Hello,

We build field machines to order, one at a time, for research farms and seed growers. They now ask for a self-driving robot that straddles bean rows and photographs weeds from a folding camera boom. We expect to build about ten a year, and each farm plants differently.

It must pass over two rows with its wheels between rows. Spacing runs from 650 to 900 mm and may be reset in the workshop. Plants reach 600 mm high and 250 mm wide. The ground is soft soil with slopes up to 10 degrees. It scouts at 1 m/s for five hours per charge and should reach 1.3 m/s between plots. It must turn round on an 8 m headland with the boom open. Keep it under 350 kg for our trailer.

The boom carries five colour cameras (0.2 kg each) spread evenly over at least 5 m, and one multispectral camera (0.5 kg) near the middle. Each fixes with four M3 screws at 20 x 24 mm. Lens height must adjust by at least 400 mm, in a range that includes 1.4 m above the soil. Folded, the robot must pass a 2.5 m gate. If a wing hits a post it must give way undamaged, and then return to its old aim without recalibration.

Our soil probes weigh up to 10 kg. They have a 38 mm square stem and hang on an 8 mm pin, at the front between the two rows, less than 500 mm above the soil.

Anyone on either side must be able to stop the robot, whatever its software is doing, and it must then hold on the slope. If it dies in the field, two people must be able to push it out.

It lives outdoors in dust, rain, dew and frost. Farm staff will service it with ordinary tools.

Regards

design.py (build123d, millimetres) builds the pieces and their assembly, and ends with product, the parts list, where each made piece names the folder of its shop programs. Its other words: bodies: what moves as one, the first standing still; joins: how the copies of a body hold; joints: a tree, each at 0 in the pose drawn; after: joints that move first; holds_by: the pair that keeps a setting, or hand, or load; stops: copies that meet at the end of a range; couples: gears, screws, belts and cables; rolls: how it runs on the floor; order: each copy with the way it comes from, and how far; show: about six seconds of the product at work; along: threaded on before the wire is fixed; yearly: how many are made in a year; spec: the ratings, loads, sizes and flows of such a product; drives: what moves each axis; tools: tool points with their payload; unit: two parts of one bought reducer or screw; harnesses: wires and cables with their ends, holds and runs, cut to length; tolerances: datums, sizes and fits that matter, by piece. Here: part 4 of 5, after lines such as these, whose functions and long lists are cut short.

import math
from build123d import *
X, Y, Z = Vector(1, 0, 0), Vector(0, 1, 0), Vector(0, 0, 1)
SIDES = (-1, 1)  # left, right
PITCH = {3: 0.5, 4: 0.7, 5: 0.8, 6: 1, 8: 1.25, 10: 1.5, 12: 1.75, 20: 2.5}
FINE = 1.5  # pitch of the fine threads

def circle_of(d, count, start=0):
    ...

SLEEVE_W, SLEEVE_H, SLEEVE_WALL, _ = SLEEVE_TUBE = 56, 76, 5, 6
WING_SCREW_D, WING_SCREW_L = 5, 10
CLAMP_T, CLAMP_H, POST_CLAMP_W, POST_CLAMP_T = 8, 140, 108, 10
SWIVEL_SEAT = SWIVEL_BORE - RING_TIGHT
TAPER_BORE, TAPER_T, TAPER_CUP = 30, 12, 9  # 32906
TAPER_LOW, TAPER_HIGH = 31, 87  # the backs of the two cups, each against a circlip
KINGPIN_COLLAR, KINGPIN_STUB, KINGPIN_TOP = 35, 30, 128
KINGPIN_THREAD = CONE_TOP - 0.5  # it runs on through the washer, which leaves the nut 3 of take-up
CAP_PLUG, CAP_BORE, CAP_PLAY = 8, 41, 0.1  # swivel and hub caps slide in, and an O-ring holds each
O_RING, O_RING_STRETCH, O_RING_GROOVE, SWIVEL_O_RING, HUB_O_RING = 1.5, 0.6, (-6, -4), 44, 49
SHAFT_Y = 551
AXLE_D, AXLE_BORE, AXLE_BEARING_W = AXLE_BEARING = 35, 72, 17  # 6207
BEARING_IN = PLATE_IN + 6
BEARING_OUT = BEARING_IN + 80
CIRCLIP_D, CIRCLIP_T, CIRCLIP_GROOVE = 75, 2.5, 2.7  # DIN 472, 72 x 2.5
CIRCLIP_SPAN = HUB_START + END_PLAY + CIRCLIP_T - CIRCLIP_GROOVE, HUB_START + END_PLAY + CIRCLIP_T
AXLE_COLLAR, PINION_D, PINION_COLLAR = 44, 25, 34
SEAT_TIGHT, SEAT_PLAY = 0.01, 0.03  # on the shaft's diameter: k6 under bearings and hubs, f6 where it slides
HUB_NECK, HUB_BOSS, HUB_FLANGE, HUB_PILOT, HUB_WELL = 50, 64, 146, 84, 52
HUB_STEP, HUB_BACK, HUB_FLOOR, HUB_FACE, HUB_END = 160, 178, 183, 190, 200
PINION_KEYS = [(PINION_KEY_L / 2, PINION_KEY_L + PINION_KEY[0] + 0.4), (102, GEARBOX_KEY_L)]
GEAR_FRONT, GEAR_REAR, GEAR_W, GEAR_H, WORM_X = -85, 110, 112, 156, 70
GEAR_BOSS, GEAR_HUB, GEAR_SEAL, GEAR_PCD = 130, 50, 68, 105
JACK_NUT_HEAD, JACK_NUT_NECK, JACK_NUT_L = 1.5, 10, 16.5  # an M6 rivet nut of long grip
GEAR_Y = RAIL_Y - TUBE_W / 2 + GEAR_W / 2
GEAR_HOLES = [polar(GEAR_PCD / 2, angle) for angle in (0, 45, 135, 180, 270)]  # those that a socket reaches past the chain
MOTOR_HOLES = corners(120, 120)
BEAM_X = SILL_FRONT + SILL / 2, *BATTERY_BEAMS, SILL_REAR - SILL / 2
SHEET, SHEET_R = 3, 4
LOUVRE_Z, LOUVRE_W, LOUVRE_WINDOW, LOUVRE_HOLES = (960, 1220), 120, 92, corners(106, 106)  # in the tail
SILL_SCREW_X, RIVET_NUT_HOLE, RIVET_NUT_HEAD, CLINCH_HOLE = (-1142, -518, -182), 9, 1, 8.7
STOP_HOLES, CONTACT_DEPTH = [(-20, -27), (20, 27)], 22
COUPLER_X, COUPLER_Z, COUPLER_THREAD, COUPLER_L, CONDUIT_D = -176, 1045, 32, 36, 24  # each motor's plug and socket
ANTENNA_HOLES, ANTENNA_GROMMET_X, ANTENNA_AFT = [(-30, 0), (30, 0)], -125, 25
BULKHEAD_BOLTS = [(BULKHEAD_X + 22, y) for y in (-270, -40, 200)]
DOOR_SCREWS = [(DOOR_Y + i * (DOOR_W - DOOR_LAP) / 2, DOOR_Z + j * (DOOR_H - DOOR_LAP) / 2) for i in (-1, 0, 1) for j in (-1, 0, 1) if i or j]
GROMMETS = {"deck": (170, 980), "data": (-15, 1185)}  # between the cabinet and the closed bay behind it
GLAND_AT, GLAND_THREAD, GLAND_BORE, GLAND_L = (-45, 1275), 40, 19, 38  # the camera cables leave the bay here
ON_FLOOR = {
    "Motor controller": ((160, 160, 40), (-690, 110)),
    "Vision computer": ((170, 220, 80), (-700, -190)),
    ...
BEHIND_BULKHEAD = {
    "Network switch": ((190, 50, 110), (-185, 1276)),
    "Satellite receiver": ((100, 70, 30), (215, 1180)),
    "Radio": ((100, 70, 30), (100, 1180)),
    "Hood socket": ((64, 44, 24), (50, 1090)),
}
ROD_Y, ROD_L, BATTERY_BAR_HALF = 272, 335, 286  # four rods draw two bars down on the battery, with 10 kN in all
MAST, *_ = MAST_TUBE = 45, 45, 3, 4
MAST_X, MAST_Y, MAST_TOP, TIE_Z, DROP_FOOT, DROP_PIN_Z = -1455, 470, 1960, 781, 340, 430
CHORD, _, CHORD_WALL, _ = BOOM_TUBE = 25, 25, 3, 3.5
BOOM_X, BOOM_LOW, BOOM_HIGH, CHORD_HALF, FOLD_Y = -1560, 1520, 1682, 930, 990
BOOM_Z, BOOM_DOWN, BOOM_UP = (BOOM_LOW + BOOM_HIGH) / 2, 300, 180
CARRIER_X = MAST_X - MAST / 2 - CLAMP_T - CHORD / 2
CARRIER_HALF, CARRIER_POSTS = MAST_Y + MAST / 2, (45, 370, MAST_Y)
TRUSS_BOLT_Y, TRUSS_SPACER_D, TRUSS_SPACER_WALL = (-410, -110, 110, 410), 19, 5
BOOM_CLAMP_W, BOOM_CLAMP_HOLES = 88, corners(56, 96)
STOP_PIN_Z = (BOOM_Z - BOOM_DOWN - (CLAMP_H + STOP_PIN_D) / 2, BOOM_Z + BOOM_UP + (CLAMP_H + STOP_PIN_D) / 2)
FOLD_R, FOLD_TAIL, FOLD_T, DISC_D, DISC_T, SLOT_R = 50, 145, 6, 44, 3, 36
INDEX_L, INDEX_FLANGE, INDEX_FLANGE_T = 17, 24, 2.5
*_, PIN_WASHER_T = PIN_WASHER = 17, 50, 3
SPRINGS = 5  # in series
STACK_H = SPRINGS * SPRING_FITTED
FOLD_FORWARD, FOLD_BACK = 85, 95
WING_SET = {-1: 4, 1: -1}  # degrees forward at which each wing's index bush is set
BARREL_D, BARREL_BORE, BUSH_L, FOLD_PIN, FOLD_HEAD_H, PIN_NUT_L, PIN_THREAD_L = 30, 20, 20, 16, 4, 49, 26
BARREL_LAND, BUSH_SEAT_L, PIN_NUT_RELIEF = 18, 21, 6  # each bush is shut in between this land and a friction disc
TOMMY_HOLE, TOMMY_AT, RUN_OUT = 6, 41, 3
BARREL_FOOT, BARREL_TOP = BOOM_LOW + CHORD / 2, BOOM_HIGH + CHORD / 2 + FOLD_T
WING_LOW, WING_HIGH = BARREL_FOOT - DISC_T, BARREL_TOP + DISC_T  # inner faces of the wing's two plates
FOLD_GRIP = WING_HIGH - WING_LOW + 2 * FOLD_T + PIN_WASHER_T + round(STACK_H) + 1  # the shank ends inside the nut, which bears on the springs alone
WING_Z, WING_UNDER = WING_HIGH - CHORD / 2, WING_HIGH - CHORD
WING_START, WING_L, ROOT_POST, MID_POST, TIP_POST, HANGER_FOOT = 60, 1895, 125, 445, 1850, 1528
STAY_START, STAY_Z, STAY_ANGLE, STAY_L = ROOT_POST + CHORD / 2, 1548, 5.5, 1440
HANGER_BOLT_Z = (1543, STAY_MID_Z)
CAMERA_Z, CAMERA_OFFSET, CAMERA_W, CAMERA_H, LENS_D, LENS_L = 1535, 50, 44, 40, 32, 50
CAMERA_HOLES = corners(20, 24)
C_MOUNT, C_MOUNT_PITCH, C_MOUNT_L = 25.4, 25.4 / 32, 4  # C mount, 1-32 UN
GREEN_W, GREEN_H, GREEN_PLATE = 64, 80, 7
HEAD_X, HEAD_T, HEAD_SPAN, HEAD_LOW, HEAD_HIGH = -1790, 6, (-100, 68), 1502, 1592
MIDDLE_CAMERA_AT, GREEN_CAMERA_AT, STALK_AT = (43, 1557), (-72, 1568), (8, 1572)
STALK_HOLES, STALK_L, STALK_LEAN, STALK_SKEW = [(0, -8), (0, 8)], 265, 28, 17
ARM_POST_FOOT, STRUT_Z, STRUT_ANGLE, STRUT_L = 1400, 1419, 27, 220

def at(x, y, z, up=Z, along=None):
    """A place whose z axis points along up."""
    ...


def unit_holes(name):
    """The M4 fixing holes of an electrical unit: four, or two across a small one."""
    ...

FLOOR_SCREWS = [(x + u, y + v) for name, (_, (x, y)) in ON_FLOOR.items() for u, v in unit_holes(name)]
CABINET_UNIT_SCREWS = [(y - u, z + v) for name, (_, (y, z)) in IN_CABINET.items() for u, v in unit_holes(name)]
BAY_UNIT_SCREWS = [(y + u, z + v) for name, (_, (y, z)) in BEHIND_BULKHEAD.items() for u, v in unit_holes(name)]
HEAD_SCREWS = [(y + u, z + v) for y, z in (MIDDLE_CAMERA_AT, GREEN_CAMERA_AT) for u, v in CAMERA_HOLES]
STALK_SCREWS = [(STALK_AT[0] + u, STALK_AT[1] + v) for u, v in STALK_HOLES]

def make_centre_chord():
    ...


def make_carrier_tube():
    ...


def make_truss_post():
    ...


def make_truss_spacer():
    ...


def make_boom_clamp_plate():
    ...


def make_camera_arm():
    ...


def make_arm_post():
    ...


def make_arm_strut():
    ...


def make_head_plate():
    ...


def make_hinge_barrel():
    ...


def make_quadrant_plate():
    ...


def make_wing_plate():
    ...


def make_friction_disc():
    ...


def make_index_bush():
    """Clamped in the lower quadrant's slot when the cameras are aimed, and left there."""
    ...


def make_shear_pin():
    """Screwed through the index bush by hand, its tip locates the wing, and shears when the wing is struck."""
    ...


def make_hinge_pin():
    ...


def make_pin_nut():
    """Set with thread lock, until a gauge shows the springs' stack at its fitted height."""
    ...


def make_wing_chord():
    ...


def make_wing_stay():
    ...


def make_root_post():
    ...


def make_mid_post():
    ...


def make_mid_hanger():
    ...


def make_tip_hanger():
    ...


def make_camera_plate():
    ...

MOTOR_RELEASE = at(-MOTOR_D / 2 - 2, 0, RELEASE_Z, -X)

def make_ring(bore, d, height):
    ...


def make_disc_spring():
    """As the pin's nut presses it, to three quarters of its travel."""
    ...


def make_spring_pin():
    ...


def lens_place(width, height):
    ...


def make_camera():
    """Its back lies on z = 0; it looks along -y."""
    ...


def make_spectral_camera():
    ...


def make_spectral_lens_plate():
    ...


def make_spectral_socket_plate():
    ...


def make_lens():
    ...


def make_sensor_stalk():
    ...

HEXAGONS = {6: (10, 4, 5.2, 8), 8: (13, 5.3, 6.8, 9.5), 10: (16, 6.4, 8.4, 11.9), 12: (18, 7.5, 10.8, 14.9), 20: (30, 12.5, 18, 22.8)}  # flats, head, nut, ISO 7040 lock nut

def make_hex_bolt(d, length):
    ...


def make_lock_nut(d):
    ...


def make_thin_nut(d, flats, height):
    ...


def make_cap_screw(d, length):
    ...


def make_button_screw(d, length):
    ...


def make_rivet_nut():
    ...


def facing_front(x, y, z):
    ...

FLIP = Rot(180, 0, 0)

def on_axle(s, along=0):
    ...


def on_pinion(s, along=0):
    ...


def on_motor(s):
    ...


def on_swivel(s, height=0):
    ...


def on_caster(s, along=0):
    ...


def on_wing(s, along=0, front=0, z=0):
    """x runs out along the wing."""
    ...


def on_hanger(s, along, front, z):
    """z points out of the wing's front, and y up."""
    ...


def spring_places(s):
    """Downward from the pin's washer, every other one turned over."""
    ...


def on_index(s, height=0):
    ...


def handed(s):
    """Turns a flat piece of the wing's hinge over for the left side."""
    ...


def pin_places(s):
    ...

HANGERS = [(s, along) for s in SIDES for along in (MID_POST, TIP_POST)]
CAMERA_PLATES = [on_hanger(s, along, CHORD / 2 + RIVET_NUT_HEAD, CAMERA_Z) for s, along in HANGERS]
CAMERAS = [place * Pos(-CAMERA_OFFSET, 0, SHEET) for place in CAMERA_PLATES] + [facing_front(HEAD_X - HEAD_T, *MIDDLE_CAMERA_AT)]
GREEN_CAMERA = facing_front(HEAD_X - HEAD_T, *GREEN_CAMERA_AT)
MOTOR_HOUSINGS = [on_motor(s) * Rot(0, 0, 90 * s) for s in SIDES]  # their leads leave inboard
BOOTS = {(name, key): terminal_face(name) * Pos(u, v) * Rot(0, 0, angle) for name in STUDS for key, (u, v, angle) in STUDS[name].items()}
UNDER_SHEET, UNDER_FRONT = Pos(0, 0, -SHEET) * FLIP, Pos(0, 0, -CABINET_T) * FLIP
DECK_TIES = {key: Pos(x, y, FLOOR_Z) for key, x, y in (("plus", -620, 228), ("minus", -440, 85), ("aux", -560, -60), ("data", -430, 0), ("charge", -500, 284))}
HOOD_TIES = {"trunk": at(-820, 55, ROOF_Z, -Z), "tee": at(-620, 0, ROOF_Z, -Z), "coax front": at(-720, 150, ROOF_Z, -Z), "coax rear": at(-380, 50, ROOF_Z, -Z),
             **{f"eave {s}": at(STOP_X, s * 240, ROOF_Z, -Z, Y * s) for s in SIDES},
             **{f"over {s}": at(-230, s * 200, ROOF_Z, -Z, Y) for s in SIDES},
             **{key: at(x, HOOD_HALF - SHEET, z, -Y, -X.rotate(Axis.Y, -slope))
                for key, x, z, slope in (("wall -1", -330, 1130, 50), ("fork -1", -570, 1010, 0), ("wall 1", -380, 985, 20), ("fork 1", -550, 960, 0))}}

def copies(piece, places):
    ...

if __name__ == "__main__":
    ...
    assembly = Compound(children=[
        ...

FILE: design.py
        *copies(make_spring_pin(), [at(MAST_X - MAST / 2, s * MAST_Y, z, X) for s in SIDES for z in STOP_PIN_Z]),  # Stop pin

        *copies(make_carrier_tube(), [at(CARRIER_X, 0, z, Y, -X) for z in (BOOM_LOW, BOOM_HIGH)]),  # Carrier tube
        *copies(make_centre_chord(), [at(BOOM_X, 0, z, Y) for z in (BOOM_LOW, BOOM_HIGH)]),  # Centre chord
        *copies(make_truss_post(), [at(CARRIER_X, s * y, BOOM_Z, Z, Y) for s in SIDES for y in CARRIER_POSTS] + [Pos(BOOM_X, y, BOOM_Z) for y in (-MAST_Y, 0, MAST_Y)]),  # Truss post
        *copies(make_boom_clamp_plate(), [at(MAST_X + e * MAST / 2, s * MAST_Y, BOOM_Z, X * e) for s in SIDES for e in SIDES]),  # Boom clamp plate
        *copies(make_hex_bolt(10, 80), [facing_front(MAST_X - MAST / 2 - CLAMP_T, s * MAST_Y + u, BOOM_Z + v) for s in SIDES for u, v in BOOM_CLAMP_HOLES]),  # Boom clamp bolt
        *copies(make_lock_nut(10), [at(MAST_X + MAST / 2 + CLAMP_T, s * MAST_Y + u, BOOM_Z + v, X) for s in SIDES for u, v in BOOM_CLAMP_HOLES]),  # Boom clamp nut
        *copies(make_truss_spacer(), [at(BOOM_X + CHORD / 2, y, z, X) for y in TRUSS_BOLT_Y for z in (BOOM_LOW, BOOM_HIGH)]),  # Truss spacer
        *copies(make_hex_bolt(8, 100), [at(CARRIER_X + CHORD / 2, y, z, X) for y in TRUSS_BOLT_Y for z in (BOOM_LOW, BOOM_HIGH)]),  # Truss bolt
        *copies(make_lock_nut(8), [facing_front(BOOM_X - CHORD / 2, y, z) for y in TRUSS_BOLT_Y for z in (BOOM_LOW, BOOM_HIGH)]),  # Truss nut
        *copies(make_camera_arm(), [at(0, s * CHORD, BOOM_LOW, X, -Z) for s in SIDES]),  # Camera arm
        Pos(BOOM_X, 0, 0) * make_arm_post(),  # Arm post-1
        at(BOOM_X - CHORD / 2, 0, STRUT_Z, (-X).rotate(Axis.Y, STRUT_ANGLE), -Y) * make_arm_strut(),  # Arm strut-1
        at(HEAD_X - HEAD_T, 0, 0, X) * make_head_plate(),  # Head plate-1
        *copies(make_hinge_barrel(), [Pos(BOOM_X, s * FOLD_Y, BARREL_FOOT) for s in SIDES]),  # Hinge barrel
        *copies(make_ring(FOLD_PIN, BARREL_BORE, BUSH_L), [Pos(BOOM_X, s * FOLD_Y, z) for s in SIDES for z in (BARREL_FOOT, BARREL_TOP - BUSH_L)]),  # Hinge bush
        *copies(make_quadrant_plate(), [at(BOOM_X, s * FOLD_Y, z, Z * s, Y * s) for s in SIDES for z in (BARREL_FOOT + FOLD_T / 2, BARREL_TOP - FOLD_T / 2)]),  # Quadrant plate
        *copies(make_wing_plate(), [on_wing(s, z=z) * handed(s) for s in SIDES for z in (WING_LOW - FOLD_T / 2, WING_HIGH + FOLD_T / 2)]),  # Wing plate
        *copies(make_friction_disc(), [on_wing(s, z=z) for s in SIDES for z in (WING_LOW + DISC_T / 2, WING_HIGH - DISC_T / 2)]),  # Friction disc
        *copies(make_hinge_pin(), [on_wing(s, z=WING_HIGH + FOLD_T) for s in SIDES]),  # Hinge pin
        *copies(make_ring(*PIN_WASHER), [on_wing(s, z=WING_LOW - FOLD_T) * FLIP for s in SIDES]),  # Pin washer
        *copies(make_disc_spring(), [p for s in SIDES for p in spring_places(s)]),  # Disc spring
        *copies(make_pin_nut(), [on_wing(s, z=WING_LOW - FOLD_T - PIN_WASHER_T - STACK_H) * FLIP for s in SIDES]),  # Pin nut
        *copies(make_cap_screw(8, 20), [on_wing(s, 0, SLOT_R, WING_HIGH) * FLIP for s in SIDES]),  # Fold stop screw
        *copies(make_lock_nut(8), [on_wing(s, 0, SLOT_R, WING_HIGH + FOLD_T) for s in SIDES]),  # Fold stop nut
        *copies(make_index_bush(), [on_index(s) for s in SIDES]),  # Index bush
        *copies(make_thin_nut(16, 24, 8), [on_index(s, FOLD_T) for s in SIDES]),  # Index nut
        *copies(make_shear_pin(), [on_index(s, INDEX_L) for s in SIDES]),  # Shear pin
        *copies(make_wing_chord(), [on_wing(s) * at(0, 0, WING_Z, X) for s in SIDES]),  # Wing chord
        *copies(make_wing_stay(), [on_wing(s) * at(STAY_START, 0, STAY_Z, X.rotate(Axis.Y, -STAY_ANGLE), Y) for s in SIDES]),  # Wing stay
        *copies(make_root_post(), [on_wing(s) * at(ROOT_POST, 0, 0, Z, -X) for s in SIDES]),  # Root post
        *copies(make_mid_post(), [on_wing(s) * at(MID_POST, 0, 0, Z, -Y) for s in SIDES]),  # Mid post
        *copies(make_mid_hanger(), [on_wing(s) * at(MID_POST, 0, 0, Z, -Y) for s in SIDES]),  # Mid hanger
        *copies(make_tip_hanger(), [on_wing(s) * at(TIP_POST, 0, 0, Z, -Y) for s in SIDES]),  # Tip hanger
        *copies(make_camera_plate(), CAMERA_PLATES),  # Camera plate
        *copies(make_button_screw(6, 16), [on_hanger(s, along, CHORD / 2 + RIVET_NUT_HEAD + SHEET, z) for s, along in HANGERS for z in HANGER_BOLT_Z]),  # Hanger screw
        *copies(make_rivet_nut(), [on_hanger(s, along, CHORD / 2, z) for s, along in HANGERS for z in HANGER_BOLT_Z]),  # Hanger nut
        *copies(make_camera(), CAMERAS),  # Camera
        GREEN_CAMERA * make_spectral_camera(),  # Spectral camera-1
        GREEN_CAMERA * make_spectral_lens_plate(),  # Spectral lens plate-1
        GREEN_CAMERA * make_spectral_socket_plate(),  # Spectral socket plate-1

        *copies(make_lens(), [p * lens_place(CAMERA_W, CAMERA_H) for p in CAMERAS]),  # Camera lens
        GREEN_CAMERA * lens_place(GREEN_W, GREEN_H) * make_lens(),  # Spectral lens-1
        *copies(make_cap_screw(3, 10), [p * Pos(u, v) * UNDER_SHEET for p in CAMERAS[:4] for u, v in CAMERA_HOLES]),  # Camera screw
        *copies(make_cap_screw(3, 12), [at(HEAD_X, y, z, X) for y, z in HEAD_SCREWS] + [facing_front(HEAD_X - HEAD_T, y, z) for y, z in STALK_SCREWS]),  # Head screw
        Pos(HEAD_X, *STALK_AT) * make_sensor_stalk(),  # Sensor stalk-1
    ])


# Pieces

AL, AL_SHEET, STEEL, SHAFT_STEEL, STAINLESS = "aluminium 6061-T6", "aluminium 5052-H32", "mild steel S235", "steel C45", "stainless steel 303"
MADE = [
    (AL, "aluminium", ["Cross tube", "Side rail", "Sleeve", "Sleeve plate", "Post", "Post clamp plate", "Rail crush sleeve", "Crush sleeve", "Tapped sleeve", "Mount sleeve",
                       "Swivel housing", "Swivel cheek", "Swivel cap", "Left mast stub", "Right mast stub", "Battery bar",
                       "Leg plate", "Leg channel", "Leg cap", "Axle housing", "Hub cap", "Sill", "Deck beam", "Carrier tube", "Centre chord",
                       "Truss post", "Truss spacer", "Boom clamp plate", "Camera arm", "Arm post", "Arm strut", "Head plate", "Hinge barrel",
                       "Quadrant plate", "Wing plate", "Pin nut", "Wing chord", "Wing stay", "Root post", "Mid post", "Mid hanger", "Tip hanger"]),
    (AL_SHEET, "aluminium", ["Leg cover", "Floor", "Battery tray", "Hood", "Tail panel", "Hatch", "Hatch strike", "Camera plate"]),
    (AL_SHEET, "#c9ccc8 paint", ["Bulkhead", "Cabinet shell", "Cabinet bottom", "Cabinet front", "Cabinet door"]),
    (STEEL, "black paint", ["Mast tie", "Upright", "Mast brace", "Drop tube", "Gusset", "Mast arm", "Antenna mount", "Mount strap"]),
    (STEEL, "blackened steel", ["Bent pin"]),
    ("structural steel S355", "#c4c7cb paint", ["Fork", "Kingpin"]),
    (STEEL, "zinc steel", ["Inner spacer", "Outer spacer", "Spacer ring", "End washer", "Rod plate"]),
    (SHAFT_STEEL, "blackened steel", ["Axle", "Pinion shaft"]),
    (SHAFT_STEEL, "zinc steel", ["Wheel hub"]),
    (STAINLESS, "stainless steel", ["Hinge pin", "Index bush"]),
    ("foam", "black rubber", ["Leg gasket", "Door gasket", "Hatch gasket"]),
    ("rubber EPDM", "black rubber", ["Battery mat"]),
    ("acetal (POM)", "black plastic", ["Friction disc", "Shear pin"]),
    ("FR4", "green plastic", ["Interface board"]),
]
# Bolts are 8.8 and lock nuts class 8. Tightening in N m: caster bolts 100; M12 80; end bolts 40; post bolts 30; index nuts 25; gearbox bolts and fold stops 22;
# housing, motor, deck and truss bolts 15; boom clamp 8; antenna mount 6; battery rods 4.
# Screws that go into plastics, which thread lock would crack, or that are often undone, have a nylon patch.
STANDARD = {
    "ISO4017 M8x20": ["Deck bolt"], "ISO4017 M8x20 with thread lock": ["Housing bolt"], "ISO4017 M8x25 with thread lock": ["Gearbox bolt", "Motor bolt"],
    "ISO4017 M8x100": ["Truss bolt"], "ISO4017 M8x120": ["Mount bolt"],
    "ISO4017 M10x25 with thread lock": ["End bolt"], "ISO4017 M10x90": ["Post bolt"], "ISO4017 M6x60 with nylon patch": ["Jack screw"], "ROD M8x335": ["Battery rod"],
    "ISO4017 M12x45 with thread lock": ["Wheel bolt"], "ISO4017 M12x75 with thread lock": ["Heel bolt"], "ISO4017 M12x80": ["Leg bolt"], "ISO4017 M12x110": ["Mast bolt"],
    "ISO4035 M16x1.5": ["Panel nut"], "ISO4035 M16x1.5 with thread lock": ["Index nut"], "ORING 44x1.5": ["Swivel O-ring"], "ORING 49x1.5": ["Hub O-ring"],
    "ISO7089 M4": ["Latch washer"], "ISO7089 M8": ["Gearbox washer", "Battery washer"], "ISO7089 M10": ["Post washer"],
    "ISO7089 M12": ["Leg washer", "Mast washer", "Heel washer"], "ISO7089 M20": ["Kingpin washer", "Caster washer"],
    "ISO4762 M3x10 with nylon patch": ["Board screw", "Camera screw"], "ISO4762 M3x12 with nylon patch": ["Head screw"],
    "ISO4762 M4x8 with thread lock": ["Latch screw"], "ISO4762 M8x20": ["Fold stop screw"],
    "ISO4762 M4x12 with nylon patch": ["Floor screw", "Bulkhead screw", "Bay screw", "Louvre screw", "Station screw", "Antenna screw"],
    "ISO7380 M4x10 with nylon patch": ["Door screw"], "ISO7380 M4x16 with nylon patch": ["Cover screw"],
    "ISO7380 M6x16 with nylon patch": ["Hood screw", "Hanger screw"],
    "CLINCH M6": ["Bulkhead nut"], "STANDOFF M3x12": ["Standoff"], "STANDOFF M4x6": ["Door standoff"], "RIVET 4x6": ["Hinge rivet"],
}


def thread(d, start, end, spots=((0, 0),), plane=Plane.XY, male=False, pitch=None):
    return [{"male": male, "d": d, "pitch": pitch or PITCH[d], "from": plane.from_local_coords((u, v, start)), "to": plane.from_local_coords((u, v, end))} for u, v in spots]


def bought(what, material, finish, grams, threads=(), **more):
    return {"bought": what, "material": material, "finish": finish, "grams": grams, **({"threads": threads} if threads else {}), **more}


def electrical(name, what, finish, grams):
    return {name: bought(what, "PA6" if "plastic" in finish else "aluminium", finish, grams, thread(4, 0, 10, unit_holes(name)))}


def lock_nuts(d, grams, *names):
    return {name: bought(f"nylon-insert lock nut ISO 7040 M{d}, class 8", "steel", "zinc steel", grams, thread(d, 0, HEXAGONS[d][3])) for name in names}


def neck(length=18):
    return thread(16, 0, -length, male=True, pitch=FINE)


def mount_thread(width, height):
    return thread(C_MOUNT, 0, -C_MOUNT_L - 1, plane=Plane(lens_place(width, height)), pitch=C_MOUNT_PITCH)


CAMERA_THREADS = thread(3, 0, 8, CAMERA_HOLES)
LENS_THREAD = thread(C_MOUNT, 0, -C_MOUNT_L, male=True, pitch=C_MOUNT_PITCH)
MADE_THREADS = {
    "Kingpin": thread(20, KINGPIN_TOP, KINGPIN_THREAD, male=True, pitch=FINE),
    "Index bush": thread(16, INDEX_L, RUN_OUT, male=True, pitch=FINE) + thread(10, INDEX_L - RUN_OUT - 1, -INDEX_FLANGE_T),
    "Shear pin": thread(10, -INDEX_L - INDEX_FLANGE_T, -RUN_OUT, male=True),
    "Hinge pin": thread(12, -FOLD_GRIP - PIN_THREAD_L, -FOLD_GRIP - RUN_OUT, male=True),
    "Pin nut": thread(12, PIN_NUT_RELIEF, PIN_THREAD_L + 4),
}
MOTOR = "brushless motor 48 V 1 kW 3000 rpm 3.2 N m, IP65, with Hall sensors, 1024-line encoder and spring-applied 24 V brake 4 N m with hand release"
GEARBOX = "worm gearbox 30:1, two starts, not self-locking, hollow output 25, motor flange for a 19 shaft"
DRIVE_WHEEL = "lugged pneumatic wheel 580 x 176 on a steel rim, 5 x 114.3"
CASTER_WHEEL = "ribbed pneumatic wheel 358 x 158 on a bolted steel rim, hub for two 6204"
STOP_STATION = "emergency stop station 68 x 68, 40 mm head, 2 NC, push-in terminals, rear entry"
CAMERA = "global-shutter colour camera 2448 x 2048, PoE 3 W, IP67 with its M12 and M8 plugs, with sealed 8 mm C-mount lens"
SPECTRAL = "multispectral camera, PoE 8 W, IP67 with its M12 and M8 plugs, with sealed C-mount lens and an input for a daylight probe"
BEACON_LAMP, HINGE, QUARTER_TURN = "amber LED beacon 24 V 10 W on a pole", "stainless friction hinge 40 x 44, 1 N m, with a stop at 90 degrees", "quarter-turn latch with T handle, ramped tongue and friction detent"
BOUGHT = {
    "Motor housing": bought(MOTOR, "aluminium", "black paint", 2400, thread(8, 0, 18, MOTOR_HOLES)),
    "Motor stator": bought(MOTOR, "steel", "copper", 3400),
    "Motor rotor": bought(MOTOR, "steel", "steel", 2000),
    "Motor brake": bought(MOTOR, "steel", "blackened steel", 800),
    "Brake release": bought(MOTOR, "steel", "blackened steel", 40),
    "Motor encoder": bought(MOTOR, "PA6", "black plastic", 40),
    "Gearbox case": bought(GEARBOX, "aluminium", "#b9bbb8 paint", 4600,
                           [t for s in SIDES for t in thread(8, s * GEAR_W / 2, s * (GEAR_W / 2 - 19), circle_of(GEAR_PCD, 8), Plane.XZ)]),
    "Gearbox seal": bought(GEARBOX, "rubber NBR", "black rubber", 20),
    "Worm wheel": bought(GEARBOX, "steel", "blackened steel", 2600),
    "Worm": bought(GEARBOX, "steel", "steel", 900),
    "Chain": bought("roller chain 10B-1, simplex, 88 pitches", "steel", "grey steel", 1330),
    "Axle sprocket": bought("sprocket 10B-1, 26 teeth, bore 35, two keyways 10", SHAFT_STEEL, "steel", 1650),
    "Pinion sprocket": bought("sprocket 10B-1, 13 teeth, bore 25, two keyways 8", SHAFT_STEEL, "steel", 380),
    "Axle key": bought("parallel key B 10 x 8 x 32, DIN 6885", SHAFT_STEEL, "steel", 20),
    "Pinion key": bought("parallel key B 8 x 7 x 25, DIN 6885", SHAFT_STEEL, "steel", 11),
    "Gearbox key": bought("parallel key A 8 x 7 x 50, DIN 6885", SHAFT_STEEL, "steel", 21),
    "Axle bearing outer ring": bought("ball bearing 6207-2RS, 35 x 72 x 17", "bearing steel 100Cr6", "ground steel", 200),
    "Axle bearing inner ring": bought("ball bearing 6207-2RS, 35 x 72 x 17", "bearing steel 100Cr6", "ground steel", 90),
    "Caster bearing outer ring": bought("ball bearing 6204-2RS, 20 x 47 x 14", "bearing steel 100Cr6", "ground steel", 72),
    "Caster bearing inner ring": bought("ball bearing 6204-2RS, 20 x 47 x 14", "bearing steel 100Cr6", "ground steel", 35),
    "Swivel bearing outer ring": bought("taper roller bearing 32906, 30 x 47 x 12", "bearing steel 100Cr6", "ground steel", 22),
    "Swivel bearing inner ring": bought("taper roller bearing 32906, 30 x 47 x 12", "bearing steel 100Cr6", "ground steel", 50),
    "Circlip": bought("internal circlip 72 x 2.5, DIN 472", "spring steel", "blackened steel", 19, flexible=True),
    "Swivel circlip": bought("internal circlip 47 x 1.75, DIN 472", "spring steel", "blackened steel", 7, flexible=True),
    "Caster bolt": bought("hexagon bolt with plain shank, DIN 931, M20 x 230", "steel", "zinc steel", 635, thread(20, -165, -230, male=True)),
    "Boom clamp bolt": bought("hexagon bolt with plain shank, DIN 931, M10 x 80", "steel", "zinc steel", 59, thread(10, -54, -80, male=True)),
    **lock_nuts(8, 6, "Deck nut", "Battery nut", "Mount nut", "Truss nut", "Fold stop nut"),
    **lock_nuts(10, 12, "Post nut", "Boom clamp nut"),
    **lock_nuts(12, 17, "Leg nut", "Wheel nut", "Mast nut"),
    **lock_nuts(20, 70, "Caster nut"),
    "Kingpin nut": bought("nylon-insert lock nut ISO 10512 M20 x 1.5, class 8", "steel", "zinc steel", 70, thread(20, 0, HEXAGONS[20][3], pitch=FINE)),
    "Axle seal": bought("rotary shaft seal 50 x 72 x 8, type AS, nbr", "rubber NBR", "black rubber", 28),
    "Swivel seal": bought("rotary shaft seal 35 x 47 x 7, type AS, nbr", "rubber NBR", "black rubber", 10),
    "Drive tyre": bought(DRIVE_WHEEL, "rubber", "black rubber", 8500),
    "Drive rim": bought(DRIVE_WHEEL, "steel", "#e6e2b8 paint", 7000),
    "Caster tyre": bought(CASTER_WHEEL, "rubber", "black rubber", 2300),
    "Caster rim": bought(CASTER_WHEEL, "steel", "#d3def2 paint", 1700),
    "Caster hub": bought(CASTER_WHEEL, "steel", "black paint", 900),
    "Battery": bought("sealed LiFePO4 battery 48 V 100 Ah, 100 A, with BMS protection, thermistor, CAN, a key input that switches its output, and a fused SB50 charging socket",
                      "steel", "#28323c paint", 48000),
    "Terminal boot": bought("insulating boot for an M8 stud and its lug", "rubber EPDM", "black rubber", 6),
    **electrical("Motor controller", "two-channel brushless motor controller 48 V 2 x 60 A, with CAN, a logic input that precharges it, two safe-torque-off inputs and two brake outputs with their own supply", "black paint", 1200),
    **electrical("Vision computer", "fanless vision computer 12 V 60 W", "dark grey paint", 3000),
    **electrical("Main fuse", "bolt-down fuse 80 V 100 A in its covered holder", "black plastic", 120),
    **electrical("Isolator", "battery isolator switch 48 V 200 A", "red plastic", 300),
    **electrical("Charging socket", "SB50 charging socket in a housing, with leads", "grey plastic", 90),
    **electrical("Safety relay", "two-channel emergency stop relay 24 V 2 W, monitored reset, 3 NO contacts 6 A, pluggable terminals", "yellow plastic", 220),
    **electrical("Hood socket", "flanged Deutsch socket, 12 poles, with leads", "grey plastic", 45),
    **electrical("Contactor A", "sealed DC contactor 100 A with NC mirror contact, coil 24 V 4 W", "black plastic", 400),
    **electrical("Contactor B", "sealed DC contactor 100 A with NC mirror contact, coil 24 V 4 W", "black plastic", 400),
    **electrical("Fuse block", "covered fuse block 58 V with minus bar and three 5 A fuses", "black plastic", 120),
    **electrical("Converter 24 V", "DC converter 48 V to 24 V 120 W", "aluminium", 400),
    **electrical("Converter 12 V", "DC converter 48 V to 12 V 120 W", "aluminium", 400),
    **electrical("Navigation computer", "fanless navigation computer 24 V 15 W with CAN", "dark grey paint", 1300),
    **electrical("Satellite receiver", "two-antenna RTK satellite receiver, USB 2 W", "blue paint", 180),
    **electrical("Radio", "cellular modem and remote-control receiver, USB 3 W, for outside aerials", "black paint", 180),
    **electrical("Inertial unit", "inertial sensor, USB 0.5 W", "orange paint", 60),
    **electrical("Network switch", "eight-port PoE camera switch 12 V 35 W, with six trigger outputs", "black paint", 700),
    "Reset button": bought("push button 16 mm, 1 NO, IP67, with leads", "PA6", "black plastic", 12, neck(26)),
    "Key switch": bought("key switch 16 mm, 1 NO, IP65, with leads", "zinc", "black plastic", 50, neck(30)),
    "Battery gauge": bought("charge gauge 66 mm, 24 V 0.5 W, analogue input, with leads", "PC", "grey plastic", 40, neck()),
    "Emergency stop base": bought(STOP_STATION, "PC", "black plastic", 71, thread(4, 0, 10, STOP_HOLES)),
    "Emergency stop lid": bought(STOP_STATION, "PC", "#f0b010 plastic", 40),
    "Emergency stop button": bought(STOP_STATION, "PA6", "red plastic", 45),
    "Sounder": bought("weatherproof sounder 24 V 2 W, with 4.8 tabs", "ASA", "black plastic", 120, neck()),
    "Beacon base": bought(BEACON_LAMP, "PA6", "black plastic", 420, neck()),
    "Beacon lens": bought(BEACON_LAMP, "PC", "#ff7a08 plastic", 80),
    "Cell aerial": bought("cellular stub aerial with coax lead", "ASA", "black plastic", 90, neck()),
    "Remote aerial": bought("900 MHz stub aerial with coax lead", "ASA", "black plastic", 120, neck()),
    "Satellite antenna": bought("multi-band survey antenna 150 mm", "ASA", "white plastic", 400, thread(4, 0, 12, ANTENNA_HOLES)),
    "Camera": bought(CAMERA, "aluminium", "#e2e2dc paint", 110, CAMERA_THREADS + mount_thread(CAMERA_W, CAMERA_H)),
    "Camera lens": bought(CAMERA, "aluminium", "black paint", 90, LENS_THREAD),
    "Spectral camera": bought(SPECTRAL, "aluminium", "#5fb030 paint", 280, CAMERA_THREADS),
    "Spectral lens plate": bought(SPECTRAL, "aluminium", "black paint", 60, mount_thread(GREEN_W, GREEN_H)),
    "Spectral socket plate": bought(SPECTRAL, "aluminium", "black paint", 60),
    "Spectral lens": bought(SPECTRAL, "aluminium", "black paint", 90, LENS_THREAD),
    "Sensor stalk": bought("daylight reference probe on a glass-fibre stalk, with coax lead", "PA6-GF30", "black plastic", 20, thread(3, 0, 8, STALK_HOLES, Plane.YZ)),
    "Motor socket": bought("round panel socket, 3 power contacts 50 A and 10 for signals, IP67", "PA6", "black plastic", 50,
                           thread(COUPLER_THREAD, 0, -14, male=True, pitch=FINE) + thread(COUPLER_THREAD, 17, 5, male=True, pitch=FINE)),
    "Motor plug": bought("round plug with coupling nut and conduit grip, 3 power contacts 50 A and 10 for signals, IP67", "PA6", "black plastic", 45, thread(COUPLER_THREAD, 5, 18, pitch=FINE)),
    "Socket nut": bought("gland lock nut M32 x 1.5", "PA6", "black plastic", 6, thread(COUPLER_THREAD, 0, 7, pitch=FINE)),
    "Cable gland": bought("cable gland M40 x 1.5 with a twelve-hole insert", "PA6", "black plastic", 60, thread(GLAND_THREAD, 0, -13, male=True, pitch=FINE)),
    "Gland nut": bought("gland lock nut M40 x 1.5", "PA6", "black plastic", 6, thread(GLAND_THREAD, 0, 7, pitch=FINE)),
    "Louvre": bought("louvred vent 120 x 120 with dust mat, IP54", "ASA", "grey plastic", 110, thread(4, 0, 11, LOUVRE_HOLES)),
    "Edge seal": bought("clip-on edge seal with sponge bulb, for 3 sheet, cut to length", "rubber EPDM", "black rubber", 90),
    "Bulkhead grommet": bought("rubber grommet 40 x 32 x 3", "rubber EPDM", "black rubber", 6),
    "Hood grommet": bought("rubber grommet 16 x 10 x 3", "rubber EPDM", "black rubber", 1),
    **{f"{place} grommet": bought("membrane grommet for a 16 hole in 3 sheet; its pierced skin seals on the cable", "rubber EPDM", "black rubber", 2) for place in ("Roof", "Aerial")},
    **{f"{place} tie mount": bought("cable tie mount 28 x 28, for bonding", "PA6", "black plastic", 2) for place in ("Deck", "Cabinet", "Frame", "Hood")},
    "Hinge fixed leaf": bought(HINGE, "stainless steel 304", "stainless steel", 30),
    "Hinge moving leaf": bought(HINGE, "stainless steel 304", "stainless steel", 23),
    "Latch housing": bought(QUARTER_TURN, "stainless steel 304", "stainless steel", 22, neck(14)),
    "Latch handle": bought(QUARTER_TURN, "stainless steel 304", "stainless steel", 55, thread(4, -17, -7)),
    "Latch tongue": bought(QUARTER_TURN, "stainless steel 304", "stainless steel", 19),
    "Rail plug": bought("ribbed tube plug 65 x 45, wall 4", "LDPE", "black plastic", 16),
    "Upright plug": bought("ribbed tube plug 45 x 45", "LDPE", "black plastic", 11),
    "Hinge bush": bought("plain acetal bush 16 x 20 x 20", "acetal (POM)", "grey plastic", 3),
    "Wing screw": bought("wing screw M5 x 10, DIN 316, with nylon patch", "steel", "zinc steel", 7, thread(WING_SCREW_D, 0, -WING_SCREW_L, male=True)),
    "Pin washer": bought("large washer ISO7093 M16, 50 x 3", "steel", "zinc steel", 41),
    "Disc spring": bought("disc spring DIN 2093 A, 31.5 x 16.3 x 1.75, 3870 N", "spring steel", "zinc steel", 8),
    "Stop pin": bought("slotted spring pin ISO 8752 8 x 55, heavy duty", "spring steel", "zinc steel", 13),
    "Cover spacer": bought("aluminium round spacer M4 x 4, plain, outside 12", "aluminium", "aluminium", 1),
    "Spring clip": bought("R-clip 2.5 for a 12 pin, DIN 11024", "spring steel", "zinc steel", 5, flexible=True),
    "Ring pin": bought("detent pin 8 x 45 with ring", "stainless steel 304", "stainless steel", 34),
    **{name: bought("blind rivet nut M6, flat head, sheet 0.5-3, steel", "steel", "zinc steel", 4, thread(6, -2, -14)) for name in ("Rivet nut", "Hanger nut")},
    "Jack nut": bought("blind rivet nut M6, flat head, sheet 3-5.5, steel", "steel", "zinc steel", 4.7, thread(6, -JACK_NUT_NECK, -JACK_NUT_L)),
}
PIECES = {name: {"folder": name.lower().replace(" ", "_"), "material": material, "finish": finish, **({"threads": MADE_THREADS[name]} if name in MADE_THREADS else {})}
          for material, finish, names in MADE for name in names}
PIECES |= {name: {"bought": size} for size, names in STANDARD.items() for name in names} | BOUGHT


def fits(*seats, faces=()):
    """Diameter as drawn, place along the piece, and band of each close fit; faces, by diameter and place, are held to 0.05."""
    return {"general": "ISO 2768-mK", "features": [{"at": [0, d / 2, z], "size": band} for d, z, band in seats] + [{"at": [0, d / 2, z], "place": 0.05} for d, z in faces]}


TOLERANCES = {
    "Axle": fits(*[(AXLE_D + SEAT_TIGHT, z + AXLE_BEARING_W / 2, "js6") for z in (BEARING_IN, BEARING_OUT)],
                 faces=[(AXLE_COLLAR - 4, z) for z in (BEARING_IN + AXLE_BEARING_W, BEARING_OUT)]),
    "Pinion shaft": fits((PINION_D + SEAT_TIGHT, PINION_KEYS[0][0], "js6"), (PINION_D - SEAT_PLAY, PINION_KEYS[1][0], "js7")),
    "Kingpin": fits((TAPER_BORE + SEAT_TIGHT, TAPER_LOW - TAPER_T / 2, "js6"), (TAPER_BORE - SEAT_PLAY, TAPER_HIGH, "js7")),
    "Axle housing": fits((AXLE_BORE, BEARING_OUT, "H7"), faces=[(AXLE_BORE - 4, BEARING_IN), (CIRCLIP_D - 1.5, CIRCLIP_SPAN[1])]),
    "Swivel housing": fits(*[(SWIVEL_SEAT, z, "JS7") for z in (TAPER_LOW - TAPER_CUP / 2, TAPER_HIGH + TAPER_CUP / 2)]),
    "Swivel cap": fits((SWIVEL_SEAT - CAP_PLAY, -2, "js9"), (SWIVEL_O_RING + O_RING_STRETCH, sum(O_RING_GROOVE) / 2, "js9")),
    "Wheel hub": fits((AXLE_D, HUB_STEP, "JS7"), (HUB_WELL, HUB_FACE, "JS9")),
    "Hub cap": fits((HUB_WELL - CAP_PLAY, -2, "js9"), (HUB_O_RING + O_RING_STRETCH, sum(O_RING_GROOVE) / 2, "js9")),
}


# Bodies, joins, joints and order of assembly

def n(name, *numbers):
    return [f"{name}-{k}" for k in numbers or (1,)]


def every(name, count):
    return n(name, *range(1, count + 1))


def one(s, *names):
    """Side s's copy of each piece that both sides have once."""
    return [f"{name}-{1 + (s > 0)}" for name in names]


def of(s, name, count):
    """Side s's copies of a piece that each side has count times."""
    return every(name, 2 * count)[count * (s > 0):][:count]


def join(how, first, *others):
    return [[other, first, how] for other in others]


def put(names, way=None, travel=60):
    step = {"put": [names] if isinstance(names, str) else list(names)}
    return step if way is None else {**step, "from": way, "travel": travel}


def group(name, *steps):
    return {"group": name, "steps": list(steps)}


def heading_of(place, way=Z):
    return (place * Pos(way)).position - place.position


HAND = {-1: "left", 1: "right"}
RATIO_WORM = 30
UNLOCKED, UNSCREWED = 6 * 360, 11 * 360  # the turns that lift a shear pin out of its wing, and out of its bush
MOTOR_PARTS = ("Motor housing", "Motor stator", "Motor rotor", "Motor brake", "Brake release", "Motor encoder")


def side_bodies(s):
    washers, bolts = of(s, "End washer", 4), of(s, "End bolt", 4)
    return {
        f"{HAND[s]} wheel": one(s, "Axle", "Spacer ring", "Axle sprocket", "Wheel hub", "Hub cap", "Hub O-ring", "Drive rim", "Drive tyre") + of(s, "Axle key", 4)
        + of(s, "Axle bearing inner ring", 2) + of(s, "Wheel bolt", 5) + of(s, "Wheel nut", 5) + washers[:2] + bolts[:2],
        f"{HAND[s]} pinion": one(s, "Pinion shaft", "Gearbox key", "Pinion sprocket", "Worm wheel") + of(s, "Pinion key", 2) + washers[2:] + bolts[2:],
        f"{HAND[s]} rotor": one(s, "Motor rotor", "Worm"),
        f"{HAND[s]} release": one(s, "Brake release"),
        f"{HAND[s]} shear pin": one(s, "Shear pin"),
        f"{HAND[s]} fork": one(s, "Fork", "Kingpin", "Kingpin washer", "Kingpin nut", "Inner spacer", "Caster bolt", "Caster nut")
        + of(s, "Swivel bearing inner ring", 2) + of(s, "Caster bearing inner ring", 2) + of(s, "Outer spacer", 2) + of(s, "Caster washer", 2),
        f"{HAND[s]} caster": one(s, "Caster hub", "Caster rim", "Caster tyre") + of(s, "Caster bearing outer ring", 2),
        f"{HAND[s]} wing": one(s, "Wing chord", "Wing stay", "Root post", "Mid post", "Mid hanger", "Tip hanger", "Hinge pin", "Pin washer",
                               "Pin nut", "Fold stop screw", "Fold stop nut") + of(s, "Disc spring", SPRINGS)
        + [c for name in ("Wing plate", "Friction disc", "Camera plate", "Camera", "Camera lens") for c in of(s, name, 2)]
        + of(s, "Hanger screw", 4) + of(s, "Hanger nut", 4) + of(s, "Camera screw", 8),
        **{f"{HAND[s]} pin {k + 1}": list(both) for k, both in enumerate(zip(of(s, "Bent pin", 8), of(s, "Spring clip", 8)))},
    }


def side_joins(s):
    """Welds are TIG in aluminium and MIG in steel. Foam is self-adhesive; sleeves, spacers and tie mounts are bonded with two-part acrylic."""
    sleeves, channels, caps, plates, quadrants = of(s, "Sleeve", 5), of(s, "Leg channel", 2), of(s, "Leg cap", 2), of(s, "Wing plate", 2), of(s, "Quadrant plate", 2)
    stub, crush = f"{HAND[s].capitalize()} mast stub-1", of(s, "Crush sleeve", 5)
    return [
        *[j for k, plate in enumerate(of(s, "Sleeve plate", 2)) for j in join("weld", plate, sleeves[k], sleeves[k + 2])],
        *[[clip, pin, "clamp"] for clip, pin in zip(of(s, "Spring clip", 8), of(s, "Bent pin", 8))],
        *join("press", *one(s, "Side rail", "Rail plug")),
        *join("crimp", *one(s, "Side rail", "Jack nut")),
        *join("glue", *one(s, "Side rail"), *of(s, "Rail crush sleeve", 2)),
        *join("glue", stub, *crush[:2], *one(s, "Tapped sleeve")),
        *join("glue", *one(s, "Mast arm"), *crush[2:]),
        *[j for cheek in of(s, "Swivel cheek", 2) for j in join("weld", cheek, *one(s, "Post", "Swivel housing"))],
        *join("weld", *one(s, "Post", "Swivel housing"), sleeves[4], of(s, "Post clamp plate", 2)[0]),
        *join("press", *one(s, "Swivel housing", "Swivel seal"), *of(s, "Swivel bearing outer ring", 2)),
        *join("press", *one(s, "Swivel O-ring", "Swivel housing", "Swivel cap")),
        *join("weld", *one(s, "Fork", "Kingpin")),
        *join("press", *one(s, "Kingpin"), of(s, "Swivel bearing inner ring", 2)[0]),
        *join("press", *one(s, "Caster hub"), *of(s, "Caster bearing outer ring", 2)),
        *join("weld", *one(s, "Leg plate"), *channels, *caps),
        *[j for cap in caps for j in join("weld", cap, *channels)],
        *join("press", *one(s, "Axle", "Wheel hub", "Axle sprocket"), *of(s, "Axle bearing inner ring", 2)),
        *join("press", *one(s, "Pinion shaft", "Pinion sprocket")),
        *join("press", *one(s, "Axle housing", "Axle seal")),
        *join("press", *one(s, "Hub O-ring", "Wheel hub", "Hub cap")),
        *join("glue", *one(s, "Leg cover", "Leg gasket", "Frame tie mount"), *of(s, "Cover spacer", 6)),
        *join("weld", *one(s, "Sill"), stub, *n("Cross tube", 1, 2), *every("Deck beam", len(BEAM_X)), "Floor-1"),
        *join("weld", "Cross tube-1", stub),
        *join("crimp", *one(s, "Sill"), *of(s, "Rivet nut", 3)),
        *join("weld", "Mast tie-1", *one(s, "Upright", "Mast brace", "Gusset", "Mast arm")),
        *join("weld", *one(s, "Upright", "Mast brace")),
        *join("weld", "Drop tube-1", *one(s, "Gusset")),
        *join("press", *one(s, "Upright", "Upright plug"), *of(s, "Stop pin", 2)),
        *[j for post in of(s, "Truss post", 3) for j in join("weld", post, *every("Carrier tube", 2))],
        *join("weld", of(s, "Truss post", 3)[2], of(s, "Boom clamp plate", 2)[0]),
        *join("weld", *one(s, "Camera arm"), "Centre chord-1", "Arm strut-1", "Head plate-1"),
        *[j for plate, chord in zip(quadrants, every("Centre chord", 2)) for j in join("weld", plate, chord, *one(s, "Hinge barrel"))],
        *join("press", *one(s, "Hinge barrel"), *of(s, "Hinge bush", 2)),
        *join("weld", *one(s, "Wing chord", "Root post", "Mid post", "Tip hanger", "Wing stay"), plates[1]),
        *join("weld", *one(s, "Wing stay", "Root post", "Mid post", "Mid hanger")),
        *join("weld", *one(s, "Root post"), plates[0]),
        *[[nut, tube, "crimp"] for nut, tube in zip(of(s, "Hanger nut", 4), one(s, "Mid hanger", "Wing stay", "Tip hanger", "Tip hanger"))],
    ]


def side_joints(s):
    def hinge(name, on, moves, place, axis, **more):
        return {"name": f"{HAND[s]} {name}", "type": "hinge", "on": on, "moves": f"{HAND[s]} {moves}", "at": place.position, "axis": axis, **more}
    return [
        hinge("wheel", "frame", "wheel", on_axle(s, BEARING_OUT), -Y),
        hinge("pinion", "frame", "pinion", on_pinion(s, GEAR_Y - SHAFT_Y), -Y),
        hinge("rotor", "frame", "rotor", on_motor(s), Z),
        hinge("swivel", "frame", "fork", on_swivel(s, TAPER_LOW), Z),
        hinge("caster", f"{HAND[s]} fork", "caster", on_caster(s), -Y),
        hinge("release", "frame", "release", MOTOR_HOUSINGS[s > 0] * MOTOR_RELEASE, Y * s, range=[0, 90], holds_by=one(s, "Motor housing", "Brake release")),
        # The shear pin holds a wing with 59 N m and the friction discs with 25 more; 1 g fore and aft asks 30, and the centre truss bears 380.
        # A struck wing shears the pin and swings away, forward or back. A new pin finds the old setting.
        {"name": f"{HAND[s]} lock", "type": "screw", "on": "boom", "moves": f"{HAND[s]} shear pin", "at": on_index(s, FOLD_T).position, "axis": Z,
         "pitch": PITCH[10], "range": [0, UNSCREWED], "comes_out": True},
        hinge("fold", "boom", "wing", on_wing(s, z=BOOM_Z), Z * -s, range=fold_range(s), after={f"{HAND[s]} lock": UNLOCKED},
              holds_by=[of(s, "Friction disc", 2)[0], of(s, "Quadrant plate", 2)[0]]),
        # The bent pins are no axes of the robot: they hang loose in their holes, captive between bend and clip.
        *[hinge(f"pin {k + 1}", "frame", f"pin {k + 1}", place * Pos(0, 0, -SLEEVE_W / 2), heading_of(place), slack=True) for k, place in enumerate(pin_places(s))],
    ]


def fold_range(s):
    return [WING_SET[s] - FOLD_FORWARD, WING_SET[s] + FOLD_BACK]


def pinned(s, first, last):
    """Steps for the bent pins first to last of a side, and their clips."""
    rows = list(zip(pin_places(s), of(s, "Bent pin", 8), of(s, "Spring clip", 8)))[first:last + 1]
    return ([put(pin, heading_of(place), 80) for place, pin, _ in rows] + [put(clip, heading_of(place, -X), 26) for place, _, clip in rows])


def side_order(s):
    out, side = Y * s, HAND[s]
    sleeves, screws, washers, bolts = of(s, "Sleeve", 5), of(s, "Wing screw", 10), of(s, "End washer", 4), of(s, "End bolt", 4)
    bearings = list(zip(of(s, "Axle bearing outer ring", 2), of(s, "Axle bearing inner ring", 2)))
    return [
        group(f"{side} axle", put(one(s, "Axle")), put(bearings[0], -out), put(bearings[1], out), put(one(s, "Spacer ring"), -out),
              *[put(of(s, "Axle key", 4)[k::2], heading_of(on_axle(s), way), 20) for k, way in enumerate((X, -X))]),
        group(f"{side} hub cap", put(one(s, "Hub cap")), put(one(s, "Hub O-ring"), -out, 20)),
        group(f"{side} hub", put(one(s, "Wheel hub")), put(of(s, "Wheel bolt", 5), -out)),
        group(f"{side} pinion shaft", put(one(s, "Pinion shaft")), put(one(s, "Gearbox key"), heading_of(on_pinion(s), X), 20),
              *[put(key, heading_of(on_pinion(s), way), 20) for key, way in zip(of(s, "Pinion key", 2), (X, -X))]),
        group(f"{side} leg", put(one(s, "Leg plate")), put(of(s, "Leg channel", 2), -out), put(of(s, "Leg cap", 2), -out, 80),
              put(one(s, "Axle housing"), out), put(of(s, "Housing bolt", 6), -out, 90), put(f"@{side} axle", out, 170),
              put(one(s, "Circlip"), out), put(one(s, "Axle seal"), out), put(f"@{side} hub", out), put(washers[1], out), put(bolts[1], out),
              put(f"@{side} hub cap", out),
              put(one(s, "Gearbox case", "Worm wheel", "Worm") + of(s, "Gearbox seal", 2), out),
              put(of(s, "Gearbox washer", len(GEAR_HOLES)), -out, 70), put(of(s, "Gearbox bolt", len(GEAR_HOLES)), -out, 90),
              put(f"@{side} pinion shaft", -out, 190), put(washers[3], out), put(bolts[3], out),
              put(one(s, "Axle sprocket", "Pinion sprocket"), -out, 70), put(washers[::2], -out), put(bolts[::2], -out),
              {"put": one(s, "Chain"), "in_place": "wound"},
              put(one(s, *MOTOR_PARTS), Z), put(of(s, "Motor bolt", 4), -Z, 30)),
        *[group(f"{side} cross {k + 1}", put(plate), put(sleeves[k], -Z), put(sleeves[k + 2], Z)) for k, plate in enumerate(of(s, "Sleeve plate", 2))],
        group(f"{side} cover", put(one(s, "Leg cover")), put(one(s, "Leg gasket") + of(s, "Cover spacer", 6), out), put(one(s, "Frame tie mount"), -out)),
        group(f"{side} side", put(one(s, "Side rail")), put(of(s, "Rail crush sleeve", 2), -out),
              put(f"@{side} cross 1", -X, 470), put(f"@{side} cross 2", X, 340), put(one(s, "Rail plug"), -X), *pinned(s, 0, 3), put(screws[:4], -Z, 20),
              put(one(s, "Jack nut"), Z), put(one(s, "Jack screw"), Z), put(f"@{side} leg", -out, 250), put(of(s, "Leg washer", 4)[:2], out), put(of(s, "Leg bolt", 2), out, 80),
              put(of(s, "Leg washer", 4)[2:], -out, 70), put(of(s, "Leg nut", 2), -out, 70),
              put(f"@{side} cover", -out), put(of(s, "Cover screw", 6), -out)),
        put(f"@{side} side", out, 320), *pinned(s, 4, 6), put(screws[4:8], Z, 20),
        put(one(s, "Drive rim", "Drive tyre"), out, 160), put(of(s, "Wheel nut", 5), out, 80),
    ]


def caster_order(s):
    out, side, plates = Y * s, HAND[s], of(s, "Post clamp plate", 2)
    tapers = list(zip(of(s, "Swivel bearing outer ring", 2), of(s, "Swivel bearing inner ring", 2)))
    bearings = list(zip(of(s, "Caster bearing outer ring", 2), of(s, "Caster bearing inner ring", 2)))
    return [
        group(f"{side} fork", put(one(s, "Fork")), put(one(s, "Kingpin"), Z)),
        group(f"{side} swivel cap", put(one(s, "Swivel cap")), put(one(s, "Swivel O-ring"), -Z, 20)),
        group(f"{side} caster wheel", put(one(s, "Caster hub", "Caster rim", "Caster tyre")), put(bearings[0], -out), put(one(s, "Inner spacer"), out, 120),
              put(bearings[1], out), *[put(spacer, out * e, 30) for spacer, e in zip(of(s, "Outer spacer", 2), SIDES)]),
        group(f"{side} post", put(one(s, "Post")), put(plates[0], -out), put(of(s, "Sleeve", 5)[4], Z), put(of(s, "Swivel cheek", 2), -X), put(one(s, "Swivel housing"), -X),
              *[put(clip, Z * e) for clip, e in zip(of(s, "Swivel circlip", 2), SIDES)],
              put(tapers[0], -Z), put(one(s, "Swivel seal"), -Z), put(f"@{side} fork", -Z, 140), put(tapers[1], Z),
              put(one(s, "Kingpin washer"), Z), put(one(s, "Kingpin nut"), Z), put(f"@{side} swivel cap", Z),
              put(f"@{side} caster wheel", -Z, 220), put(of(s, "Caster washer", 2)[0], out), put(one(s, "Caster bolt"), out, 240),
              put(of(s, "Caster washer", 2)[1], -out), put(one(s, "Caster nut"), -out)),
        put(f"@{side} post", out), put(plates[1], -out), put(of(s, "Post washer", 8)[:4], out), put(of(s, "Post bolt", 4), out, 100),
        put(of(s, "Post washer", 8)[4:], -out), put(of(s, "Post nut", 4), -out),
    ]


def wing_order(s):
    out, front = heading_of(on_wing(s), X), heading_of(on_wing(s), Y * s)
    plates = of(s, "Wing plate", 2)
    return [
        group(f"{HAND[s]} wing", put(one(s, "Wing chord")), put(one(s, "Root post", "Mid post", "Tip hanger"), -Z), put(one(s, "Wing stay"), front),
              put(one(s, "Mid hanger"), -Z), put(plates[0], -Z), put(plates[1], Z),
              put(of(s, "Hanger nut", 4), front), put(of(s, "Camera plate", 2), front), put(of(s, "Hanger screw", 4), front),
              *[put(pair, front) for pair in zip(of(s, "Camera", 2), of(s, "Camera lens", 2))], put(of(s, "Camera screw", 8), -front)),
        put(one(s, "Index bush"), -Z), put(one(s, "Index nut"), Z, 30),
        put(f"@{HAND[s]} wing", out, 120), put(of(s, "Friction disc", 2), front, 110), put(one(s, "Hinge pin"), Z, 230),
        put(one(s, "Pin washer"), -Z), *[put(spring, -Z) for spring in of(s, "Disc spring", SPRINGS)], put(one(s, "Pin nut"), -Z),
        put(one(s, "Fold stop screw"), -Z, 30), put(one(s, "Fold stop nut"), Z), put(one(s, "Shear pin"), Z, 40),
    ]


DECK_ORDER = [
    put(n("Cross tube", 1, 2)), put(["Left mast stub-1", "Right mast stub-1"], -X), put(every("Sill", 2), Z), put(every("Deck beam", len(BEAM_X)), Z),
    put("Floor-1", Z), put("Battery tray-1", Z), *[put(of(s, "Rivet nut", 3), Y * s) for s in SIDES],
    *[put(of(s, "Crush sleeve", 5)[:2] + one(s, "Tapped sleeve"), Y * -s) for s in SIDES],
]
CROSSBAR_ORDER = [
    put("Cross tube-3", Y, 1600), *[step for s in SIDES for step in pinned(s, 7, 7)], put(n("Wing screw", 9, 10, 19, 20), Z, 20),
]
ANTENNA_ORDER = [
    group("front antenna", put("Antenna mount-1"), put(every("Mount sleeve", 4), Z), put("Satellite antenna-1", Z), put(n("Antenna screw", 1, 2), -Z),
          put("Frame tie mount-3", -X), put("Frame tie mount-4", X)),
    put("@front antenna", Z), put(every("Mount bolt", 4), Z, 130), put(every("Mount strap", 2), -Z), put(every("Mount nut", 4), -Z),
]
ELECTRICS_ORDER = [
    put([f"{name}-1" for name in ON_FLOOR], Z), put(every("Floor screw", len(FLOOR_SCREWS)), -Z, 30),
    group("cabinet front", put("Cabinet front-1"), put(every("Door standoff", len(DOOR_SCREWS)), X, 20)),
    group("cabinet", put("Bulkhead-1"), put("Cabinet shell-1", -X), put("Cabinet bottom-1", -X, 220), put("@cabinet front", -X),
          *[put(of(s, "Bulkhead nut", 2), Y * -s, 20) for s in SIDES], put(every("Standoff", 4), X),
          put(every("Bulkhead grommet", len(GROMMETS)), -X, 230), put("Aerial grommet-1", -X), put("Cable gland-1", -X), put("Gland nut-1", X), put("Edge seal-1", Z, 90),
          put([f"{name}-1" for name in BEHIND_BULKHEAD], X), put(every("Bay screw", len(BAY_UNIT_SCREWS)), -X, 230),
          put("Interface board-1", -X, 230), put(every("Board screw", 4), -X, 230), {"put": n("Navigation computer"), "path": [X * -70, Y * 150, X * -200]},
          put(["Inertial unit-1", "Safety relay-1"], -X, 230), put(every("Bulkhead screw", len(CABINET_UNIT_SCREWS)), X),
          put(n("Cabinet tie mount", 1, 2), X), put(n("Cabinet tie mount", 3, 4), Z),
          put("Reset button-1", -X), {"put": n("Panel nut", 7), "path": [X * 35, Y * 110, X * -80]}),
    put("@cabinet", Z, 120), put(every("Deck bolt", len(BULKHEAD_BOLTS)), Z), put(every("Deck nut", len(BULKHEAD_BOLTS)), -Z, 30),
    put(every("Battery mat", 2), Z), put("Battery-1", Z), put(every("Battery bar", 2), Z), put(every("Battery rod", 4), Z, ROD_L),
    put(every("Battery washer", 4), Z), put(every("Battery nut", 4), Z), put(every("Rod plate", 4), -Z, 90), put(n("Battery nut", 5, 6, 7, 8), -Z),
    put(every("Deck tie mount", len(DECK_TIES)), Z, 20), put(every("Terminal boot", 3), -X, 30), put(every("Terminal boot", len(BOOTS))[3:], Z, 30),
    group("door", put("Cabinet door-1"), put(["Key switch-1", "Battery gauge-1"], -X), put(n("Panel nut", 8, 9), X)),
    put("Door gasket-1", -X), put("@door", -X), put(every("Door screw", len(DOOR_SCREWS)), -X, 30),
]
# To take the hood off: undo the two motor plugs outside, its own plugs through the hatch, and ten screws; lift it 60, draw it 40 aft past the front antenna, and lift.
HOOD_ORDER = [
    group("hatch", put("Hatch-1"), put(["Latch housing-1", "Latch handle-1"], Y), put("Panel nut-6", -Y)),
    group("hood", put("Hood-1"), put("Tail panel-1", X), put("Hatch strike-1", -Y), put("Hatch gasket-1", Y), put("@hatch", Y),
          *[put(pair, Y) for pair in zip(every("Hinge fixed leaf", 2), every("Hinge moving leaf", 2))], put(every("Hinge rivet", 8), Y),
          put("Latch tongue-1", -Y), put("Latch washer-1", -Y), put("Latch screw-1", -Y), put(every("Louvre", 2), X), put(every("Louvre screw", 8), -X),
          *[step for s in SIDES for step in (
              put(one(s, "Hood grommet", "Sounder", "Motor socket"), Y * s), put(one(s, "Emergency stop base", "Emergency stop lid", "Emergency stop button"), Y * s),
              put(one(s, "Panel nut", "Socket nut") + of(s, "Station screw", 2), Y * -s))],
          put(["Beacon base-1", "Beacon lens-1"], Z), put(["Cell aerial-1", "Remote aerial-1", "Satellite antenna-2", "Roof grommet-1"], Z, 25),
          put(n("Panel nut", 3, 4, 5) + n("Antenna screw", 3, 4), -Z),
          *[put(mount, heading_of(place), 20) for mount, place in zip(every("Hood tie mount", len(HOOD_TIES)), HOOD_TIES.values())]),
    {"put": ["@hood"], "path": [Z * 60, X * 40, Z * 480]}, *[put(of(s, "Hood screw", 5), Y * s) for s in SIDES], *[put(one(s, "Motor plug"), Y * s, 30) for s in SIDES],
]
SPECTRAL_PARTS = ["Spectral camera-1", "Spectral lens plate-1", "Spectral socket plate-1", "Spectral lens-1"]

BOOM_ORDER = [
    group("mast", put("Mast tie-1"), put(every("Upright", 2), Z), put(every("Mast brace", 2), -X), put("Drop tube-1", -Z), put(every("Gusset", 2), -X),
          put(every("Mast arm", 2), X), put(every("Upright plug", 2), Z), put(every("Stop pin", 4), X), put("Ring pin-1", -Y, 70),
          *[put(of(s, "Crush sleeve", 5)[2:], Y * s) for s in SIDES]),
    put("@mast", -X, 200),
    *[step for s in SIDES for step in (put(of(s, "Mast washer", 2), Y * s), put(of(s, "Mast bolt", 2), Y * s, 120), put(of(s, "Mast nut", 2), Y * -s),
                                       put(one(s, "Heel washer"), Y * -s), put(one(s, "Heel bolt"), Y * -s, 90))],
    group("carrier", put("Carrier tube-1"), put(every("Truss post", 6), Z), put("Carrier tube-2", Z), put(n("Boom clamp plate", 1, 3), X)),
    put("@carrier", -X), put(every("Boom clamp bolt", 8), -X, 90), put(n("Boom clamp plate", 2, 4), X), put(every("Boom clamp nut", 8), X),
    group("centre truss", put("Centre chord-1"), put(n("Truss post", 7, 8, 9), Z), put("Centre chord-2", Z), put(every("Quadrant plate", 4), Z),
          put(every("Hinge barrel", 2), Z, 180), put("Arm post-1", -Z), put("Arm strut-1", -X), put("Camera arm-1", -Y), put("Camera arm-2", Y), put("Head plate-1", -X),
          put(n("Hinge bush", 1, 3), -Z), put(n("Hinge bush", 2, 4), Z), put("Sensor stalk-1", Z), put(n("Head screw", 9, 10), -X),
          put(["Camera-5", "Camera lens-5"], -X), put(SPECTRAL_PARTS, -X), put(every("Head screw", 8), X, 30)),
    put(every("Truss bolt", 8), X, 110), put(every("Truss spacer", 8), -X, 90), put("@centre truss", -X), put(every("Truss nut", 8), -X),
]
